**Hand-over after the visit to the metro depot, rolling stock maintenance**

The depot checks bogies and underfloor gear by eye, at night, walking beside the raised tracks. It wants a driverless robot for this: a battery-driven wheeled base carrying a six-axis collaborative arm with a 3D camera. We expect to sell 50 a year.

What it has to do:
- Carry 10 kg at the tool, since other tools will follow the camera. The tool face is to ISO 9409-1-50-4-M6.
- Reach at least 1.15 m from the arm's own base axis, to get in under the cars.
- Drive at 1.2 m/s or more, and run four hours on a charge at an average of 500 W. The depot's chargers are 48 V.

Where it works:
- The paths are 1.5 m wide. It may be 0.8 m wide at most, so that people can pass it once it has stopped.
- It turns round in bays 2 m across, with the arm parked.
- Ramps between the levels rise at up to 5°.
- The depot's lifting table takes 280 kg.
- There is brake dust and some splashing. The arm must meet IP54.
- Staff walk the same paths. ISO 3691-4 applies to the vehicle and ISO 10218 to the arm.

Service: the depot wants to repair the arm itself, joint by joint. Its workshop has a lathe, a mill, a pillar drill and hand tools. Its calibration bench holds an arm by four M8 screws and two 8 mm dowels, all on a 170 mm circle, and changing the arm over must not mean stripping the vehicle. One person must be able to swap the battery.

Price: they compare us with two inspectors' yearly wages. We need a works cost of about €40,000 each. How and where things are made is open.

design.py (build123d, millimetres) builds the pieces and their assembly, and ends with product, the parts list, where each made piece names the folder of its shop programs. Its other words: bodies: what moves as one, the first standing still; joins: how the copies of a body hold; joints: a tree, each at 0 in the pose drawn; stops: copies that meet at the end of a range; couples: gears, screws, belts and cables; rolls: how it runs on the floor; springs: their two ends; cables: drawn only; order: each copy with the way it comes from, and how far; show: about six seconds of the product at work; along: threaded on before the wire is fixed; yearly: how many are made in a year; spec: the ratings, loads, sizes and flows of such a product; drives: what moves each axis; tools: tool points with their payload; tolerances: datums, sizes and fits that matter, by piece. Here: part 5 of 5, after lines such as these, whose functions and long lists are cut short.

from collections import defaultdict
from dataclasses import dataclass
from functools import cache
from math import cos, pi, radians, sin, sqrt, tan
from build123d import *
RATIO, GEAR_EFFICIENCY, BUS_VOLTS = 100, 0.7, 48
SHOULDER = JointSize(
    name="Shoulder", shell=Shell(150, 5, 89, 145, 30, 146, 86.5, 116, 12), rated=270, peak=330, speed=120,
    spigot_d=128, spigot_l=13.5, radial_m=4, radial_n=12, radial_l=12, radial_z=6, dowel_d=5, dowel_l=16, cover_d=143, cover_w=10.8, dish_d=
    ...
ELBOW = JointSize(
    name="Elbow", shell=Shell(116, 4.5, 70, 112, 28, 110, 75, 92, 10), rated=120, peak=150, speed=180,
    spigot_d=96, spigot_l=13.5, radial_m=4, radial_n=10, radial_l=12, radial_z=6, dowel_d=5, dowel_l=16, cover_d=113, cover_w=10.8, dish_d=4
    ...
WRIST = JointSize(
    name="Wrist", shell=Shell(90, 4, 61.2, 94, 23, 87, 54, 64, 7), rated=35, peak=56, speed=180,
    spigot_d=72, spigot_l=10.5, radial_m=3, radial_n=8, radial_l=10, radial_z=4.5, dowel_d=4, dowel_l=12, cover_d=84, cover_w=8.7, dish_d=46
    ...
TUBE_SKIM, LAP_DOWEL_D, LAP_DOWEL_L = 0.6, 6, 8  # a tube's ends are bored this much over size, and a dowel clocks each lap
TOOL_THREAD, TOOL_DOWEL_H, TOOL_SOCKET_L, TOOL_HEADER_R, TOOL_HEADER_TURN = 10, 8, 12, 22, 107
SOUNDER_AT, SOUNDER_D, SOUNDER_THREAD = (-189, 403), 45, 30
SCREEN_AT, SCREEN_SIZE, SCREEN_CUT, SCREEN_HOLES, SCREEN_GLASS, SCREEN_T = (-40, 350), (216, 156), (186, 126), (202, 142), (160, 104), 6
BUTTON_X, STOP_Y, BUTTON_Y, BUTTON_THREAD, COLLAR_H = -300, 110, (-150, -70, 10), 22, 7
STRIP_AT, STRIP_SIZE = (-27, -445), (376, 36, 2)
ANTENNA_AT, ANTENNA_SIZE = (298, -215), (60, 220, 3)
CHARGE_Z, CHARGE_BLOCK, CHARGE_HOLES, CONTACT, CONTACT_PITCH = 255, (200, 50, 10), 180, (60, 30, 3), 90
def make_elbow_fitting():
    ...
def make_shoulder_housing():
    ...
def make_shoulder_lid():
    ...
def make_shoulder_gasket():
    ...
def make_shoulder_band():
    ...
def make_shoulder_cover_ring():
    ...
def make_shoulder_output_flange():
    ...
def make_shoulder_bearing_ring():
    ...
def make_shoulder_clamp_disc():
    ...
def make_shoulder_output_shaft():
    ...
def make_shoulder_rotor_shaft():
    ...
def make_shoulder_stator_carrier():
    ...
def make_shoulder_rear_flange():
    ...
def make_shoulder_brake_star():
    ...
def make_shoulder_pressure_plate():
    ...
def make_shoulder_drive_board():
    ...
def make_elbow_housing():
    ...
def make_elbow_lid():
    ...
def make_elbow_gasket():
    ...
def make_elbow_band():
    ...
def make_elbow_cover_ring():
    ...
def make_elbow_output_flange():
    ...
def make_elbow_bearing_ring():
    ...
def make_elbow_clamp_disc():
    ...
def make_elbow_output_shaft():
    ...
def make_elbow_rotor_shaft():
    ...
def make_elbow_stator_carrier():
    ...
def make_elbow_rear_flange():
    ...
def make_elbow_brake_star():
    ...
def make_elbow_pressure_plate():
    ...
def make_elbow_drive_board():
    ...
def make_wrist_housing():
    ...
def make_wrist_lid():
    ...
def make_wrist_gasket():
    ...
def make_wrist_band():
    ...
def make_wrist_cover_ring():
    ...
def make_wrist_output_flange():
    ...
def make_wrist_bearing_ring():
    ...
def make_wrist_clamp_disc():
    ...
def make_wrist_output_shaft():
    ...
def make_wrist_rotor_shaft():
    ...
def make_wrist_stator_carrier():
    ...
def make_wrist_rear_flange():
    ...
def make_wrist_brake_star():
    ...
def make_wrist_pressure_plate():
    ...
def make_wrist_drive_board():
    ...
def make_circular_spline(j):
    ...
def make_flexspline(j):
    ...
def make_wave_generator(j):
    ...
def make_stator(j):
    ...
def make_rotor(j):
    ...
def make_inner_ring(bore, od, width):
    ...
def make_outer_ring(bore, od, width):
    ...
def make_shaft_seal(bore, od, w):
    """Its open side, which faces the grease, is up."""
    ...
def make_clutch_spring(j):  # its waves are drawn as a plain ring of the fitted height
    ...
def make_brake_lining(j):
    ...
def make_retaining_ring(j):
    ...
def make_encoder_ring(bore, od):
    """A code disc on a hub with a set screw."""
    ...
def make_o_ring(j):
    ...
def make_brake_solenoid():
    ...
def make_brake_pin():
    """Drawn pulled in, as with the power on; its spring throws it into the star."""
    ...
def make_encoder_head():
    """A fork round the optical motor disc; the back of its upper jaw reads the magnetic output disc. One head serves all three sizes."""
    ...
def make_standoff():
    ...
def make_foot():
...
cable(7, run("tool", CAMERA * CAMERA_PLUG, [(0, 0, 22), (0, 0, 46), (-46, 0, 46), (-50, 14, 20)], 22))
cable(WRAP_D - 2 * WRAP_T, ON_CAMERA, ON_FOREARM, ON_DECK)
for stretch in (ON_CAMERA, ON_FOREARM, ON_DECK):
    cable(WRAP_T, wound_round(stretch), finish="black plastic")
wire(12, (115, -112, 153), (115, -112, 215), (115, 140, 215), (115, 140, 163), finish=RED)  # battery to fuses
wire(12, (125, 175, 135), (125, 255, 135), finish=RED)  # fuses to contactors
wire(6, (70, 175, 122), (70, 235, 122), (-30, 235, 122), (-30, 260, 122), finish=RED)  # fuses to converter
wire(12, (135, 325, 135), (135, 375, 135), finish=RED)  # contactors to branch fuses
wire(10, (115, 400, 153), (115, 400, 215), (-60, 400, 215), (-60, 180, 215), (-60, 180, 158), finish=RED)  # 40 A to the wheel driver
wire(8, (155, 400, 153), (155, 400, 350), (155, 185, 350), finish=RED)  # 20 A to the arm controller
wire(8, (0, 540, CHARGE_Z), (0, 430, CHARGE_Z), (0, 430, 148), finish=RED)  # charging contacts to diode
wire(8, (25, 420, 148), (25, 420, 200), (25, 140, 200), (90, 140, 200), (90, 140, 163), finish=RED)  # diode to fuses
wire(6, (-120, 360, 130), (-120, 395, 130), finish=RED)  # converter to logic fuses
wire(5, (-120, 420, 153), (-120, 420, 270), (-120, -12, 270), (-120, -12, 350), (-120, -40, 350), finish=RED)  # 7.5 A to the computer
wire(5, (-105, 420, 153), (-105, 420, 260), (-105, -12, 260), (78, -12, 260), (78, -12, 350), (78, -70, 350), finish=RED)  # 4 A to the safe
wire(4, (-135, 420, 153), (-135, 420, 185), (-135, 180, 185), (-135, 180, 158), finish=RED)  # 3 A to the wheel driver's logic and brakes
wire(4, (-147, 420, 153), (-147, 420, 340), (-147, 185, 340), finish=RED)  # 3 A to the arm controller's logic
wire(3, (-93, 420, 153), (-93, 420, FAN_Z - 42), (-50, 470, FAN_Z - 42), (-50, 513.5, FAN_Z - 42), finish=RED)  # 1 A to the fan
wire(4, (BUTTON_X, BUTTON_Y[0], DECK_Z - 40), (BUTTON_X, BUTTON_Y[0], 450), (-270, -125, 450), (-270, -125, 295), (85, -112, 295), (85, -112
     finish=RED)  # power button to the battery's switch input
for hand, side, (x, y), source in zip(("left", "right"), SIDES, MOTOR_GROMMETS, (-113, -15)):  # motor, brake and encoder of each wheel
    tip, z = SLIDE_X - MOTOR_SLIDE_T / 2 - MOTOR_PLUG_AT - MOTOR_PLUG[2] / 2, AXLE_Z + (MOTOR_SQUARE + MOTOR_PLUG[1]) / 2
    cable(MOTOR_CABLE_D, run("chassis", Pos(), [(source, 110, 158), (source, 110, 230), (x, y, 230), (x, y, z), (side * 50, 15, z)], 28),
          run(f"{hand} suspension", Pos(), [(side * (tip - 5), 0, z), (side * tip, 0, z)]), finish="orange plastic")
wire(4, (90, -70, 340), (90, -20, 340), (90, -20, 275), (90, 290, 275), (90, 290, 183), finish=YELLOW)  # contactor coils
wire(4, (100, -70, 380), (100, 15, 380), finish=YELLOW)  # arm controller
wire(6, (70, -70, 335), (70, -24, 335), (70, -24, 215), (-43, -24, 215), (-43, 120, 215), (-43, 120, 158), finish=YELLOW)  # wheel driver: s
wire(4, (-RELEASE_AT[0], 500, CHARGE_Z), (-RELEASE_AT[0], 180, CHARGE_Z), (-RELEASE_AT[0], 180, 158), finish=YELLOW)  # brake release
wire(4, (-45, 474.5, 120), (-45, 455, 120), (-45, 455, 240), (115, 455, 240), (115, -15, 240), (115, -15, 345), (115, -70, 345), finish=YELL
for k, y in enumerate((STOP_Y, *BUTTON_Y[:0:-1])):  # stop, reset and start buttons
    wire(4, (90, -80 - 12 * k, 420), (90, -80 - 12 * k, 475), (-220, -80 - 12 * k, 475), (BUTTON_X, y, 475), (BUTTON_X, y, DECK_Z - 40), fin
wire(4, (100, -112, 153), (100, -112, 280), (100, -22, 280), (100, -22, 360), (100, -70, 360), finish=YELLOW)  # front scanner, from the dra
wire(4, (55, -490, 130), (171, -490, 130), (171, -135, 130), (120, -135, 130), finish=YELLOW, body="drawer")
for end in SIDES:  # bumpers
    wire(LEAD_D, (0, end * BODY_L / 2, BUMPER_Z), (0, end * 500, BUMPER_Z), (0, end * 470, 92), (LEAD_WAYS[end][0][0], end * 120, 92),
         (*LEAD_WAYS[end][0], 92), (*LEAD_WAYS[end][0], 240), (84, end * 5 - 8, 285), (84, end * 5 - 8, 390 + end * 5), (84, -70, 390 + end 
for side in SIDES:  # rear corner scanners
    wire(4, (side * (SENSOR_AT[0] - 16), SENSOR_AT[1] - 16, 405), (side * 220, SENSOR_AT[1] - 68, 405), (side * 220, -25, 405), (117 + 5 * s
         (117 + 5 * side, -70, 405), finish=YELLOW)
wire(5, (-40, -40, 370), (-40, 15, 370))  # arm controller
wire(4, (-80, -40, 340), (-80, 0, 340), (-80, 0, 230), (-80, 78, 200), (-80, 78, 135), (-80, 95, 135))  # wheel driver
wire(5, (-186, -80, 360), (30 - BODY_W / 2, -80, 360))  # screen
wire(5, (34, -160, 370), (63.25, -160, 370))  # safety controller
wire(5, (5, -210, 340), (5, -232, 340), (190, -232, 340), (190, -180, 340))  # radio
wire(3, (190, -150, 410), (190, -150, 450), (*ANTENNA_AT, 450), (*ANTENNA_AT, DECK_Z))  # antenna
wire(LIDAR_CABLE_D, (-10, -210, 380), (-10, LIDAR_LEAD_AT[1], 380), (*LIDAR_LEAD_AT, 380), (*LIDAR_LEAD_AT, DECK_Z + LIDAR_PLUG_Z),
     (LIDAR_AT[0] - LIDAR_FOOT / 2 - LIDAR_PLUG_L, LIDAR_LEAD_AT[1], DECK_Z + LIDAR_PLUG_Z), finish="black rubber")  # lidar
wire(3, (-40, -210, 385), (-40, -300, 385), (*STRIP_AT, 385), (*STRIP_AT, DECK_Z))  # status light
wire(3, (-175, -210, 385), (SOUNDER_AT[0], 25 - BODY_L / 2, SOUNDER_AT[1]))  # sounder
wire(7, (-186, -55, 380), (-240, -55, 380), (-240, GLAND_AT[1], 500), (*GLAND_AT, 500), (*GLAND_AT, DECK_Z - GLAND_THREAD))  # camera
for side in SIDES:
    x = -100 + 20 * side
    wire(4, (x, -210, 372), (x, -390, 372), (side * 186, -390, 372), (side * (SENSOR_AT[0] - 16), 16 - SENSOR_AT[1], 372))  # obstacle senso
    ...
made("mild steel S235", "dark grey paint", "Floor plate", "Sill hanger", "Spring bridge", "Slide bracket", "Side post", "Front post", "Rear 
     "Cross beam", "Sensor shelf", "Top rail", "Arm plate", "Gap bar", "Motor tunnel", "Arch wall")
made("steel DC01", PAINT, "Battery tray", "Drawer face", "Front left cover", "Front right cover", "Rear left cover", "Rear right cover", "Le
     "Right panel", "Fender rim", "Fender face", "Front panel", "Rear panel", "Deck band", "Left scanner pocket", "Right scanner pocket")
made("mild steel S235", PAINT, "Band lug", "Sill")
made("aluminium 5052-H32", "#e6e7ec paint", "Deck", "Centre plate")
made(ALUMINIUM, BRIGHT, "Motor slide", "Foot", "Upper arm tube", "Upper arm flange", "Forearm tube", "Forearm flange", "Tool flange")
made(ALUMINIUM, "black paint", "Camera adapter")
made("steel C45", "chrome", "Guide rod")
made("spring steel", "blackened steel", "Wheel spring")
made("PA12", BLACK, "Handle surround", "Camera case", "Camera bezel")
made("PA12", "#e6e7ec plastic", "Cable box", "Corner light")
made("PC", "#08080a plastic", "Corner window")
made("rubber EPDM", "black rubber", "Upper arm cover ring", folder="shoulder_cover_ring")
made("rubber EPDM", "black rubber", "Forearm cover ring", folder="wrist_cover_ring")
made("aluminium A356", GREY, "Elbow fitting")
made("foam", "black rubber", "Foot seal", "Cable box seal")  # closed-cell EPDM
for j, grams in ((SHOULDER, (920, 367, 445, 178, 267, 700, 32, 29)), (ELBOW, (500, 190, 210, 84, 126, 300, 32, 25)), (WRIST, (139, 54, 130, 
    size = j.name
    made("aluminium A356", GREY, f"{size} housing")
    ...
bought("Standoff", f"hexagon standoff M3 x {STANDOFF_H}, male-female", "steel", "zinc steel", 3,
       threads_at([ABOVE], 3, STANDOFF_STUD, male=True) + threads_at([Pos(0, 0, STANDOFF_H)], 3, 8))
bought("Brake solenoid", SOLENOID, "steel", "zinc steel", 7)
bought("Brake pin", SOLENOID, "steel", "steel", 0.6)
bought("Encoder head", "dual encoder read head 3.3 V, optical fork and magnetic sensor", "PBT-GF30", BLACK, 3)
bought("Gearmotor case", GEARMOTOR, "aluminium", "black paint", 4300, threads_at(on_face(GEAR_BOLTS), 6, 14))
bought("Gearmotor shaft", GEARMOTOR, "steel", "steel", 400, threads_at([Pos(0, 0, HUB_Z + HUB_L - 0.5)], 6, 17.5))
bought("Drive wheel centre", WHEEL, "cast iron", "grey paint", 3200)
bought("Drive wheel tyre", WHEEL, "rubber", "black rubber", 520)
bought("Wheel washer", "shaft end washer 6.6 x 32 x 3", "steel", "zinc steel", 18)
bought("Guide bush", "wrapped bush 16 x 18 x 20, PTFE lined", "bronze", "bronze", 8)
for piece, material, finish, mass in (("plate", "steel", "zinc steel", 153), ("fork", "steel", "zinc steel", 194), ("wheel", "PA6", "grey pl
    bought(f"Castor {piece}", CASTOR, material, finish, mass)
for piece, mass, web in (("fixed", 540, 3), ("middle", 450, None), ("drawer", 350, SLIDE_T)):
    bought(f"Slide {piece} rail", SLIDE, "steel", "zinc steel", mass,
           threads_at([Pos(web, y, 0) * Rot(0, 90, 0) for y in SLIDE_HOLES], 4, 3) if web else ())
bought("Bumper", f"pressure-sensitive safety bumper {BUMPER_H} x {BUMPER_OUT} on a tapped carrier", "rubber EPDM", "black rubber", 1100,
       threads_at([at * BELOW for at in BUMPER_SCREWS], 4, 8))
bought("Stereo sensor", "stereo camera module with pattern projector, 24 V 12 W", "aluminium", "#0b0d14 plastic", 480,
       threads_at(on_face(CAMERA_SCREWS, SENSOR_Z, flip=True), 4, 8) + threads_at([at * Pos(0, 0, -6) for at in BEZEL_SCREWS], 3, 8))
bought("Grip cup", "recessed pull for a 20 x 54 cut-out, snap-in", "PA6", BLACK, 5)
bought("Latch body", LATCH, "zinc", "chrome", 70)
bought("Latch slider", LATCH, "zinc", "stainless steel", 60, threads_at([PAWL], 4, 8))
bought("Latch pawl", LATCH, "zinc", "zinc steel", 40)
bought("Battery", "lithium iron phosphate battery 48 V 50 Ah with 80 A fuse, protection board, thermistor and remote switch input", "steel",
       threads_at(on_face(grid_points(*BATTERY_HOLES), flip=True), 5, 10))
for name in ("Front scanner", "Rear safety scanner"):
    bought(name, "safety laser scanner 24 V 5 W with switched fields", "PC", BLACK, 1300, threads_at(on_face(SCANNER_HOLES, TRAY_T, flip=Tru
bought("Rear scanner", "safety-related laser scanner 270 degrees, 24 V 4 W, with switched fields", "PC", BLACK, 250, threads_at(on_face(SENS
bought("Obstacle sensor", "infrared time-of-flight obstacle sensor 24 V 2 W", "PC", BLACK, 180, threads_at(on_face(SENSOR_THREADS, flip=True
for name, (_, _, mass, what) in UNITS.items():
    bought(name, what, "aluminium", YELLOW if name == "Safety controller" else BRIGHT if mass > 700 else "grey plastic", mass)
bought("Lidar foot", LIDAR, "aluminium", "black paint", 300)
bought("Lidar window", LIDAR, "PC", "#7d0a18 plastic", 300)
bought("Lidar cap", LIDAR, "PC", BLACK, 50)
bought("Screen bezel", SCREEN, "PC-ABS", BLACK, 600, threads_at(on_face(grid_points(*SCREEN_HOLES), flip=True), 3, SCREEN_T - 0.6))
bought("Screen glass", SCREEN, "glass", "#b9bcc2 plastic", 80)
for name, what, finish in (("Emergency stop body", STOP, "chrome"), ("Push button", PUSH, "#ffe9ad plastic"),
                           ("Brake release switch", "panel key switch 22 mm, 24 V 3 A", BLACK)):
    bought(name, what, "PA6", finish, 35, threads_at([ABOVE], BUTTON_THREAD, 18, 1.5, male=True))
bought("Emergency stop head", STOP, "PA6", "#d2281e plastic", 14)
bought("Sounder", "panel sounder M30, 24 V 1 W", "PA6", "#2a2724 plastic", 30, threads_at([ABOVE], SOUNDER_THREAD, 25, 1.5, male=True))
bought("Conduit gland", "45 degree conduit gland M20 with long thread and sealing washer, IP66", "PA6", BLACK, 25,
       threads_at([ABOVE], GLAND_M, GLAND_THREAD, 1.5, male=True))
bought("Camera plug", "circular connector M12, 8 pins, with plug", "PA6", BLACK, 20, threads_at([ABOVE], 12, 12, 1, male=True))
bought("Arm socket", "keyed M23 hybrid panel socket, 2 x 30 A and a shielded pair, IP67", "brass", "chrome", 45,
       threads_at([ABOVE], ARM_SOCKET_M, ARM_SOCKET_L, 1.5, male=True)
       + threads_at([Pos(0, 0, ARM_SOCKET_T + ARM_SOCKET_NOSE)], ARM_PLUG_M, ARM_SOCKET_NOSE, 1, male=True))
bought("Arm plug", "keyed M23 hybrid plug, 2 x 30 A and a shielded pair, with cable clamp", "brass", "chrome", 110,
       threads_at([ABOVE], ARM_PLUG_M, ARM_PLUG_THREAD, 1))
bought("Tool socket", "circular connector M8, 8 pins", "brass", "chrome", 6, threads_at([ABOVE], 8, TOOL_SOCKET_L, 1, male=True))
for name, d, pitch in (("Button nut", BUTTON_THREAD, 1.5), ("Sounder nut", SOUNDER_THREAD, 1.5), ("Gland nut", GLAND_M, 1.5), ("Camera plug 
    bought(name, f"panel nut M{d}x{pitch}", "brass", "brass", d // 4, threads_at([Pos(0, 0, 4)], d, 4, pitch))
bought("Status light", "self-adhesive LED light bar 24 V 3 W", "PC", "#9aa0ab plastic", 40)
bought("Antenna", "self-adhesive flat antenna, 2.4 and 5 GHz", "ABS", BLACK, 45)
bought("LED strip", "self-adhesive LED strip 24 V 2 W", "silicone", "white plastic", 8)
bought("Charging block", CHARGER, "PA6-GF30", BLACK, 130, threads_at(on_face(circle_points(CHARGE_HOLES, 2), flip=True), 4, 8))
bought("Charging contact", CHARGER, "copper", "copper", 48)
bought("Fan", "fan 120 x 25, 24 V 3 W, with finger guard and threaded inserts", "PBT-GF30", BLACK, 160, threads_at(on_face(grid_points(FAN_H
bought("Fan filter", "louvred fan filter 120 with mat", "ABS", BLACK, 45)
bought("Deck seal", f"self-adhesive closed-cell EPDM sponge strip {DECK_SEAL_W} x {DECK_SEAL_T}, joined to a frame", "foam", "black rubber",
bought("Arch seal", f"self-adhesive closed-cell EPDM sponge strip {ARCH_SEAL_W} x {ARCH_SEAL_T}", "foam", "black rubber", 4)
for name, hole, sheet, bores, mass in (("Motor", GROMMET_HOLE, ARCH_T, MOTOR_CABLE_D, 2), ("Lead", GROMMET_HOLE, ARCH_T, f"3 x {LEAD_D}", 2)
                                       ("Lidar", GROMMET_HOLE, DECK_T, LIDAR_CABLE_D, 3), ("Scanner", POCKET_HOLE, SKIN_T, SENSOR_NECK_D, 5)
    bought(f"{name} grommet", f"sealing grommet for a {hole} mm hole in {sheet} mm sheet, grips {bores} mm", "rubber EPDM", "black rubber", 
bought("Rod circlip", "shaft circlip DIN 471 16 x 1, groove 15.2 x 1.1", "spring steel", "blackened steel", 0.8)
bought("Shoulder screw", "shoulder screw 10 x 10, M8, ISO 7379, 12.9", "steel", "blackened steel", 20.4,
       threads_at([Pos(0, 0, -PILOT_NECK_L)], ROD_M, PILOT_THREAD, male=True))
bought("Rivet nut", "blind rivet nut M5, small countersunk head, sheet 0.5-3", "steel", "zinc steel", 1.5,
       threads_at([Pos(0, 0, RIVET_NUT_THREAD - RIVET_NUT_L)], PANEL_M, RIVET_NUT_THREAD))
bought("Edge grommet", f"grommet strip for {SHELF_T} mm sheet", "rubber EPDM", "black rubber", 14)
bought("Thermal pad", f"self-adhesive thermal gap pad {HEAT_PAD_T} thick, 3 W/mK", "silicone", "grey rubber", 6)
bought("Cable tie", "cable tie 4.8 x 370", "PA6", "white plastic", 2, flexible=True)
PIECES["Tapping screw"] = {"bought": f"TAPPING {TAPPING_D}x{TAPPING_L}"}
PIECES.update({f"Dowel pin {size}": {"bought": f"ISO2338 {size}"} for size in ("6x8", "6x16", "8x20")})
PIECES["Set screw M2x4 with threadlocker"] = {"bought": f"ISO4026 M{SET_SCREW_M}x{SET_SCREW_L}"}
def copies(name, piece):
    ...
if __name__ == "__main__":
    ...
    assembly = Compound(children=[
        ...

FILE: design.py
        *copies("Slide fixed rail", make_slide_rail(0)),  # Slide fixed rail
        *copies("Slide middle rail", make_slide_rail(1)),  # Slide middle rail
        *copies("Slide drawer rail", make_slide_rail(2)),  # Slide drawer rail
        *copies("Latch body", make_latch_body()),  # Latch body
        *copies("Latch slider", make_latch_slider()),  # Latch slider
        *copies("Latch pawl", make_latch_pawl()),  # Latch pawl
        *copies("Front scanner", make_safety_scanner()),  # Front scanner
        *copies("Battery", make_battery()),  # Battery
        *copies("Sill", make_sill()),  # Sill
        *copies("Bumper", make_bumper()),  # Bumper
        *copies("LED strip", make_led_strip()),  # LED strip
        *copies("Corner light", make_corner_light()),  # Corner light
        *copies("Front left cover", make_front_left_cover()),  # Front left cover
        *copies("Corner window", make_corner_window()),  # Corner window
        *copies("Grip cup", make_grip_cup()),  # Grip cup
        *copies("Rear left cover", make_rear_left_cover()),  # Rear left cover
        *copies("Left panel", make_left_panel()),  # Left panel
        *copies("Fender rim", make_fender_rim()),  # Fender rim
        *copies("Fender face", make_fender_face()),  # Fender face
        *copies("Arch seal", make_arch_seal()),  # Arch seal
        *copies("Screen bezel", make_screen_bezel()),  # Screen bezel
        *copies("Screen glass", make_pad(*SCREEN_GLASS, 2)),  # Screen glass
        *copies("Front right cover", make_front_right_cover()),  # Front right cover
        *copies("Rear right cover", make_rear_right_cover()),  # Rear right cover
        *copies("Right panel", make_right_panel()),  # Right panel
        *copies("Front panel", make_front_panel()),  # Front panel
        *copies("Sounder", make_sounder()),  # Sounder
        *copies("Sounder nut", make_panel_nut(SOUNDER_THREAD)),  # Sounder nut
        *copies("Charging contact", make_pad(*CONTACT)),  # Charging contact
        *copies("Rear panel", make_rear_panel()),  # Rear panel
        *copies("Fan", make_fan()),  # Fan
        *copies("Fan filter", make_fan_filter()),  # Fan filter
        *copies("Brake release switch", make_push_button()),  # Brake release switch
        *copies("Charging block", make_charge_block()),  # Charging block
        *copies("Deck band", make_deck_band()),  # Deck band
        *copies("Band lug", make_band_lug()),  # Band lug
        *copies("Deck", make_deck()),  # Deck
        *copies("Emergency stop body", make_button_body()),  # Emergency stop body
        *copies("Emergency stop head", make_stop_head()),  # Emergency stop head
        *copies("Button nut", make_panel_nut(BUTTON_THREAD)),  # Button nut
        *copies("Push button", make_push_button()),  # Push button
        *copies("Lidar foot", make_lidar_foot()),  # Lidar foot
        *copies("Lidar window", make_lidar_window()),  # Lidar window
        *copies("Lidar cap", make_lidar_cap()),  # Lidar cap
        *copies("Lidar grommet", make_lidar_grommet()),  # Lidar grommet
        *copies("Status light", make_pad(*STRIP_SIZE)),  # Status light
        *copies("Antenna", make_pad(*ANTENNA_SIZE)),  # Antenna
        *copies("Cable box", make_cable_box()),  # Cable box
        *copies("Cable box seal", make_cable_box_seal()),  # Cable box seal
        *copies("Conduit gland", make_conduit_gland()),  # Conduit gland
        *copies("Gland nut", make_panel_nut(20)),  # Gland nut
        *copies("Centre plate", make_centre_plate()),  # Centre plate
        *copies("Deck seal", make_deck_seal()),  # Deck seal
        *copies("Foot seal", make_foot_seal()),  # Foot seal
        *copies("Shoulder stator carrier", make_shoulder_stator_carrier()),  # Shoulder stator carrier
        *copies("Shoulder stator", make_stator(SHOULDER)),  # Shoulder stator
        *copies("Shoulder rear flange", make_shoulder_rear_flange()),  # Shoulder rear flange
        *copies("Shoulder rotor shaft", make_shoulder_rotor_shaft()),  # Shoulder rotor shaft
        *copies("Shoulder rotor", make_rotor(SHOULDER)),  # Shoulder rotor
        *copies("Shoulder front bearing inner ring", make_inner_ring(*SHOULDER.front_bearing)),  # Shoulder front bearing inner ring
        *copies("Shoulder front bearing outer ring", make_outer_ring(*SHOULDER.front_bearing)),  # Shoulder front bearing outer ring
        *copies("Shoulder rear bearing inner ring", make_inner_ring(*SHOULDER.rear_bearing)),  # Shoulder rear bearing inner ring
        *copies("Shoulder rear bearing outer ring", make_outer_ring(*SHOULDER.rear_bearing)),  # Shoulder rear bearing outer ring
        *copies("Shoulder wave generator", make_wave_generator(SHOULDER)),  # Shoulder wave generator
        *copies("Shoulder motor encoder ring", make_encoder_ring(SHOULDER.motor_ring_bore, SHOULDER.code_d)),  # Shoulder motor encoder ring
        *copies("Shoulder brake star", make_shoulder_brake_star()),  # Shoulder brake star
        *copies("Shoulder pressure plate", make_shoulder_pressure_plate()),  # Shoulder pressure plate
        *copies("Shoulder brake lining", make_brake_lining(SHOULDER)),  # Shoulder brake lining
        *copies("Shoulder clutch spring", make_clutch_spring(SHOULDER)),  # Shoulder clutch spring
        *copies("Shoulder retaining ring", make_retaining_ring(SHOULDER)),  # Shoulder retaining ring
        *copies("Brake solenoid", make_brake_solenoid()),  # Brake solenoid
        *copies("Brake pin", make_brake_pin()),  # Brake pin
        *copies("Standoff", make_standoff()),  # Standoff
        *copies("Encoder head", make_encoder_head()),  # Encoder head
        *copies("Shoulder output flange", make_shoulder_output_flange()),  # Shoulder output flange
        *copies("Shoulder bearing ring", make_shoulder_bearing_ring()),  # Shoulder bearing ring
        *copies("Shoulder output seal", make_shaft_seal(*SHOULDER.output_seal)),  # Shoulder output seal
        *copies("Shoulder inner seal", make_shaft_seal(*SHOULDER.inner_seal)),  # Shoulder inner seal
        *copies("Shoulder flexspline", make_flexspline(SHOULDER)),  # Shoulder flexspline
        *copies("Shoulder output shaft", make_shoulder_output_shaft()),  # Shoulder output shaft
        *copies("Shoulder crossed roller bearing inner ring", make_inner_ring(*SHOULDER.roller_bearing)),  # Shoulder crossed roller bearing inner ring
        *copies("Shoulder crossed roller bearing outer ring", make_outer_ring(*SHOULDER.roller_bearing)),  # Shoulder crossed roller bearing outer ring
        *copies("Shoulder clamp disc", make_shoulder_clamp_disc()),  # Shoulder clamp disc
        *copies("Shoulder output encoder ring", make_encoder_ring(SHOULDER.output_ring_bore, SHOULDER.code_d)),  # Shoulder output encoder ring
        *copies("Shoulder band", make_shoulder_band()),  # Shoulder band
        *copies("Shoulder housing", make_shoulder_housing()),  # Shoulder housing
        *copies("Shoulder circular spline", make_circular_spline(SHOULDER)),  # Shoulder circular spline
        *copies("Shoulder drive board", make_shoulder_drive_board()),  # Shoulder drive board
        *copies("Shoulder O-ring", make_o_ring(SHOULDER)),  # Shoulder O-ring
        *copies("Shoulder cover ring", make_shoulder_cover_ring()),  # Shoulder cover ring
        *copies("Elbow stator carrier", make_elbow_stator_carrier()),  # Elbow stator carrier
        *copies("Elbow stator", make_stator(ELBOW)),  # Elbow stator
        *copies("Elbow rear flange", make_elbow_rear_flange()),  # Elbow rear flange
        *copies("Elbow rotor shaft", make_elbow_rotor_shaft()),  # Elbow rotor shaft
        *copies("Elbow rotor", make_rotor(ELBOW)),  # Elbow rotor
        *copies("Elbow front bearing inner ring", make_inner_ring(*ELBOW.front_bearing)),  # Elbow front bearing inner ring
        *copies("Elbow front bearing outer ring", make_outer_ring(*ELBOW.front_bearing)),  # Elbow front bearing outer ring
        *copies("Elbow rear bearing inner ring", make_inner_ring(*ELBOW.rear_bearing)),  # Elbow rear bearing inner ring
        *copies("Elbow rear bearing outer ring", make_outer_ring(*ELBOW.rear_bearing)),  # Elbow rear bearing outer ring
        *copies("Elbow wave generator", make_wave_generator(ELBOW)),  # Elbow wave generator
        *copies("Elbow motor encoder ring", make_encoder_ring(ELBOW.motor_ring_bore, ELBOW.code_d)),  # Elbow motor encoder ring
        *copies("Elbow brake star", make_elbow_brake_star()),  # Elbow brake star
        *copies("Elbow pressure plate", make_elbow_pressure_plate()),  # Elbow pressure plate
        *copies("Elbow brake lining", make_brake_lining(ELBOW)),  # Elbow brake lining
        *copies("Elbow clutch spring", make_clutch_spring(ELBOW)),  # Elbow clutch spring
        *copies("Elbow retaining ring", make_retaining_ring(ELBOW)),  # Elbow retaining ring
        *copies("Elbow output flange", make_elbow_output_flange()),  # Elbow output flange
        *copies("Elbow bearing ring", make_elbow_bearing_ring()),  # Elbow bearing ring
        *copies("Elbow output seal", make_shaft_seal(*ELBOW.output_seal)),  # Elbow output seal
        *copies("Elbow inner seal", make_shaft_seal(*ELBOW.inner_seal)),  # Elbow inner seal
        *copies("Elbow flexspline", make_flexspline(ELBOW)),  # Elbow flexspline
        *copies("Elbow output shaft", make_elbow_output_shaft()),  # Elbow output shaft
        *copies("Elbow crossed roller bearing inner ring", make_inner_ring(*ELBOW.roller_bearing)),  # Elbow crossed roller bearing inner ring
        *copies("Elbow crossed roller bearing outer ring", make_outer_ring(*ELBOW.roller_bearing)),  # Elbow crossed roller bearing outer ring
        *copies("Elbow clamp disc", make_elbow_clamp_disc()),  # Elbow clamp disc
        *copies("Elbow output encoder ring", make_encoder_ring(ELBOW.output_ring_bore, ELBOW.code_d)),  # Elbow output encoder ring
        *copies("Elbow band", make_elbow_band()),  # Elbow band
        *copies("Elbow housing", make_elbow_housing()),  # Elbow housing
        *copies("Elbow circular spline", make_circular_spline(ELBOW)),  # Elbow circular spline
        *copies("Elbow drive board", make_elbow_drive_board()),  # Elbow drive board
        *copies("Upper arm tube", make_upper_arm_tube()),  # Upper arm tube
        *copies("Upper arm flange", make_upper_arm_flange()),  # Upper arm flange
        *copies("Upper arm cover ring", make_shoulder_cover_ring()),  # Upper arm cover ring
        *copies("Elbow fitting", make_elbow_fitting()),  # Elbow fitting
        *copies("Elbow O-ring", make_o_ring(ELBOW)),  # Elbow O-ring
        *copies("Forearm tube", make_forearm_tube()),  # Forearm tube
        *copies("Forearm flange", make_forearm_flange()),  # Forearm flange
        *copies("Elbow cover ring", make_elbow_cover_ring()),  # Elbow cover ring
        *copies("Wrist stator carrier", make_wrist_stator_carrier()),  # Wrist stator carrier
        *copies("Wrist stator", make_stator(WRIST)),  # Wrist stator
        *copies("Wrist rear flange", make_wrist_rear_flange()),  # Wrist rear flange
        *copies("Wrist rotor shaft", make_wrist_rotor_shaft()),  # Wrist rotor shaft
        *copies("Wrist rotor", make_rotor(WRIST)),  # Wrist rotor
        *copies("Wrist front bearing inner ring", make_inner_ring(*WRIST.front_bearing)),  # Wrist front bearing inner ring
        *copies("Wrist front bearing outer ring", make_outer_ring(*WRIST.front_bearing)),  # Wrist front bearing outer ring
        *copies("Wrist rear bearing inner ring", make_inner_ring(*WRIST.rear_bearing)),  # Wrist rear bearing inner ring
        *copies("Wrist rear bearing outer ring", make_outer_ring(*WRIST.rear_bearing)),  # Wrist rear bearing outer ring
        *copies("Wrist wave generator", make_wave_generator(WRIST)),  # Wrist wave generator
        *copies("Wrist motor encoder ring", make_encoder_ring(WRIST.motor_ring_bore, WRIST.code_d)),  # Wrist motor encoder ring
        *copies("Wrist brake star", make_wrist_brake_star()),  # Wrist brake star
        *copies("Wrist pressure plate", make_wrist_pressure_plate()),  # Wrist pressure plate
        *copies("Wrist brake lining", make_brake_lining(WRIST)),  # Wrist brake lining
        *copies("Wrist clutch spring", make_clutch_spring(WRIST)),  # Wrist clutch spring
        *copies("Wrist retaining ring", make_retaining_ring(WRIST)),  # Wrist retaining ring
        *copies("Wrist output flange", make_wrist_output_flange()),  # Wrist output flange
        *copies("Wrist bearing ring", make_wrist_bearing_ring()),  # Wrist bearing ring
        *copies("Wrist output seal", make_shaft_seal(*WRIST.output_seal)),  # Wrist output seal
        *copies("Wrist inner seal", make_shaft_seal(*WRIST.inner_seal)),  # Wrist inner seal
        *copies("Wrist flexspline", make_flexspline(WRIST)),  # Wrist flexspline
        *copies("Wrist output shaft", make_wrist_output_shaft()),  # Wrist output shaft
        *copies("Wrist crossed roller bearing inner ring", make_inner_ring(*WRIST.roller_bearing)),  # Wrist crossed roller bearing inner ring
        *copies("Wrist crossed roller bearing outer ring", make_outer_ring(*WRIST.roller_bearing)),  # Wrist crossed roller bearing outer ring
        *copies("Wrist clamp disc", make_wrist_clamp_disc()),  # Wrist clamp disc
        *copies("Wrist output encoder ring", make_encoder_ring(WRIST.output_ring_bore, WRIST.code_d)),  # Wrist output encoder ring
        *copies("Wrist band", make_wrist_band()),  # Wrist band
        *copies("Wrist housing", make_wrist_housing()),  # Wrist housing
        *copies("Wrist circular spline", make_circular_spline(WRIST)),  # Wrist circular spline
        *copies("Wrist drive board", make_wrist_drive_board()),  # Wrist drive board
        *copies("Wrist O-ring", make_o_ring(WRIST)),  # Wrist O-ring
        *copies("Forearm cover ring", make_wrist_cover_ring()),  # Forearm cover ring
        *copies("Wrist cover ring", make_wrist_cover_ring()),  # Wrist cover ring
        *copies("Tool flange", make_tool_flange()),  # Tool flange
        *copies("Tool socket", make_panel_socket(8, TOOL_SOCKET_L, 10, 6)),  # Tool socket
        *copies("Dowel pin 6x16", make_dowel(6, 16)),  # Dowel pin 6x16
        *copies("Camera adapter", make_camera_adapter()),  # Camera adapter
        *copies("Thermal pad", make_thermal_pad()),  # Thermal pad
        *copies("Camera case", make_camera_case()),  # Camera case
        *copies("Camera plug", make_panel_socket(12, 12, 18, 22)),  # Camera plug
        *copies("Camera plug nut", make_panel_nut(12)),  # Camera plug nut
        *copies("Stereo sensor", make_stereo_sensor()),  # Stereo sensor
        *copies("Camera bezel", make_camera_bezel()),  # Camera bezel
        *copies("Shoulder gasket", make_shoulder_gasket()),  # Shoulder gasket
        *copies("Shoulder lid", make_shoulder_lid()),  # Shoulder lid
        *copies("Elbow gasket", make_elbow_gasket()),  # Elbow gasket
        *copies("Elbow lid", make_elbow_lid()),  # Elbow lid
        *copies("Wrist gasket", make_wrist_gasket()),  # Wrist gasket
        *copies("Wrist lid", make_wrist_lid()),  # Wrist lid
        *copies("Dowel pin 8x20", make_dowel(8, 20)),  # Dowel pin 8x20
        *copies("Dowel pin 6x8", make_dowel(LAP_DOWEL_D, LAP_DOWEL_L)),  # Dowel pin 6x8
        *copies("Pull dowel 5x16", make_pull_dowel(5, 16)),  # Pull dowel 5x16
        *copies("Pull dowel 4x12", make_pull_dowel(4, 12)),  # Pull dowel 4x12
        *copies("Set screw M2x4 with threadlocker", make_set_screw()),  # Set screw M2x4 with threadlocker
        *copies("Cable tie", make_cable_tie()),  # Cable tie
        *copies("Foot", make_foot()),  # Foot
        *copies("Arm socket", make_arm_socket()),  # Arm socket
        *copies("Arm plug", make_arm_plug()),  # Arm plug
        *copies("Cap screw M8x12 with nylon patch", make_screw(CAP, 8, 12)),  # Cap screw M8x12 with nylon patch
        *copies("Cap screw M6x30 with nylon patch", make_screw(CAP, 6, 30)),  # Cap screw M6x30 with nylon patch
        *copies("Cap screw M6x16 with nylon patch", make_screw(CAP, 6, 16)),  # Cap screw M6x16 with nylon patch
        *copies("Cap screw M8x20 with nylon patch", make_screw(CAP, 8, 20)),  # Cap screw M8x20 with nylon patch
        *copies("Cap screw M4x6 with nylon patch", make_screw(CAP, 4, 6)),  # Cap screw M4x6 with nylon patch
        *copies("Cap screw M4x8 with nylon patch", make_screw(CAP, 4, 8)),  # Cap screw M4x8 with nylon patch
        *copies("Cap screw M4x10 with nylon patch", make_screw(CAP, 4, 10)),  # Cap screw M4x10 with nylon patch
        *copies("Tapping screw", make_tapping_screw()),  # Tapping screw
        *copies("Button screw M4x6 with nylon patch", make_screw(BUTTON, 4, 6)),  # Button screw M4x6 with nylon patch
        *copies("Button screw M4x8 with nylon patch", make_screw(BUTTON, 4, 8)),  # Button screw M4x8 with nylon patch
        *copies("Button screw M4x10 with nylon patch", make_screw(BUTTON, 4, 10)),  # Button screw M4x10 with nylon patch
        *copies("Button screw M4x16 with nylon patch", make_screw(BUTTON, 4, 16)),  # Button screw M4x16 with nylon patch
        *copies("Button screw M5x10 with nylon patch", make_screw(BUTTON, 5, 10)),  # Button screw M5x10 with nylon patch
        *copies("Button screw M5x12 with nylon patch", make_screw(BUTTON, 5, 12)),  # Button screw M5x12 with nylon patch
        *copies("Cap screw M3x6 with nylon patch", make_screw(CAP, 3, 6)),  # Cap screw M3x6 with nylon patch
        *copies("Countersunk screw M5x20 with nylon patch", make_screw(SUNK, 5, 20)),  # Countersunk screw M5x20 with nylon patch

        *copies("Button screw M4x12 with nylon patch", make_screw(BUTTON, 4, 12)),  # Button screw M4x12 with nylon patch
        *copies("Cap screw M3x20 with nylon patch", make_screw(CAP, 3, 20)),  # Cap screw M3x20 with nylon patch
        *copies("Cap screw M2.5x8 with nylon patch", make_screw(CAP, 2.5, 8)),  # Cap screw M2.5x8 with nylon patch
        *copies("Cap screw M5x30 with nylon patch", make_screw(CAP, 5, 30)),  # Cap screw M5x30 with nylon patch
        *copies("Cap screw M4x12 with nylon patch", make_screw(CAP, 4, 12)),  # Cap screw M4x12 with nylon patch
        *copies("Cap screw M3x16 with nylon patch", make_screw(CAP, 3, 16)),  # Cap screw M3x16 with nylon patch
        *copies("Cap screw M4x20 with nylon patch", make_screw(CAP, 4, 20)),  # Cap screw M4x20 with nylon patch
        *copies("Cap screw M5x16 with nylon patch", make_screw(CAP, 5, 16)),  # Cap screw M5x16 with nylon patch
        *copies("Cap screw M6x20 with nylon patch", make_screw(CAP, 6, 20)),  # Cap screw M6x20 with nylon patch
        *copies("Countersunk screw M4x12 with nylon patch", make_screw(SUNK, 4, 12)),  # Countersunk screw M4x12 with nylon patch
        *copies("Countersunk screw M3x10 with nylon patch", make_screw(SUNK, 3, 10)),  # Countersunk screw M3x10 with nylon patch
        *copies("Cap screw M3x12 with nylon patch", make_screw(CAP, 3, 12)),  # Cap screw M3x12 with nylon patch
        *copies("Button screw M3x10 with nylon patch", make_screw(BUTTON, 3, 10)),  # Button screw M3x10 with nylon patch
        *copies("Cap screw M4x30 with nylon patch", make_screw(CAP, 4, 30)),  # Cap screw M4x30 with nylon patch
        *copies("Cap screw M8x25 with nylon patch", make_screw(CAP, 8, 25)),  # Cap screw M8x25 with nylon patch
    ])

product = {
    "name": "Metro vehicle inspection robot: six-axis arm on a wheeled base",
    "yearly": 50,
    "pieces": PIECES,
    "bodies": dict(BODIES),
    "joins": JOINS,
    "joints": JOINTS,
    "stops": STOPS,
    "couples": COUPLES,
    "springs": SPRINGS,
    "drives": DRIVES,
    "tolerances": {"together": [list(pair) for pair in sorted(REAMED_TOGETHER)]},
    "tools": [{"on": "Tool flange-1", "at": point(TOOL_FACE), "payload_kg": 10}],
    "rolls": {"along": [0, -1, 0], "wheels": WHEELS},
    # 48 V, 80 A: battery (switched by the power button), drawer plug, fuse block: 60 A to the contactors, 10 A to the converter. The charging contacts
    # join there through a 25 A fuse and a diode, so they are dead to the touch.
    # 48 V switched: two contactors in series, then the branch fuses: 40 A and 6 mm2 to the wheel driver (2 x 10 A, 2 x 30 A for 2 s), 20 A and 2.5 mm2
    # to the arm controller, which limits the arm to that. The elbow's board passes 8 A on to the wrists' 0.75 mm2 cores through a fuse.
    # 24 V, 12 A, live through every stop: converter, logic fuses. 7.5 A: computer, and through it lidar, obstacle sensors, camera, screen, radio, sounder
    # and lights. 4 A: safety controller with its four scanners and the contactor coils. 3 A: wheel driver's logic, encoders and brakes.
    # 3 A: arm controller's logic. 1 A: fan.
    # Wheels: motor, brake and encoder of each reach the wheel driver by one orange hybrid cable. The key switch at the rear lifts both brakes with
    # the drives off, for pushing; with the side panels off, slings go round the cross beams.
    # Arm: 48 V and CAN run from the controller by an orange hybrid lead to the plug under the foot, then from board to board, and on to the tool
    # socket. Each board drives its motor (red leads; 21, 14 and 5.3 A peak) and its brake solenoid, reads its encoder head and the winding's
    # thermistor (blue leads), and makes its own 12 V and 3.3 V.
    # Stop: button, bumpers and safety scanners each have their own input on the safety controller, which has safe outputs to wheel driver, arm
    # controller and contactors (yellow cables). The two low scanners watch ahead and astern; the two in the rear corners look forward through
    # their slots, and keep a field at least 300 mm wide beside each flank. The controller switches the fields by the wheels' speed and direction,
    # and mutes only the one astern, under 0.2 m/s, for docking. A scanner halts the drives under power (category 2). Button or bumper brake
    # them at once, the wheels at 1.3 m/s2; at standstill, or after 1.5 s, both contactors drop and all eight brakes close (category 1).
    "cables": CABLES,
    "order": ORDER,
    "show": [
        {"move": {"roll": 500}, "seconds": 1.3},
        {"move": {"base": 80, "shoulder": 35, "elbow": -110, "wrist 1": -50}, "seconds": 1.6},
        {"move": {"shoulder": 15, "elbow": -165, "wrist 1": -125, "wrist 2": 40, "wrist 3": -60}, "seconds": 1.1},
        {"move": {"base": 50, "wrist 2": -40, "wrist 3": 60}, "seconds": 1},
        {"move": {"base": 0, "shoulder": 0, "elbow": 0, "wrist 1": 0, "wrist 2": 0, "wrist 3": 0}, "seconds": 1.6},
    ],
    "spec": {"grams": 230000, "volts": BUS_VOLTS, "watts": 500, "run_hours": 4, "mates": [["Tool flange-1", "PCD 50"], ["Foot-1", "PCD 170"]]},
}
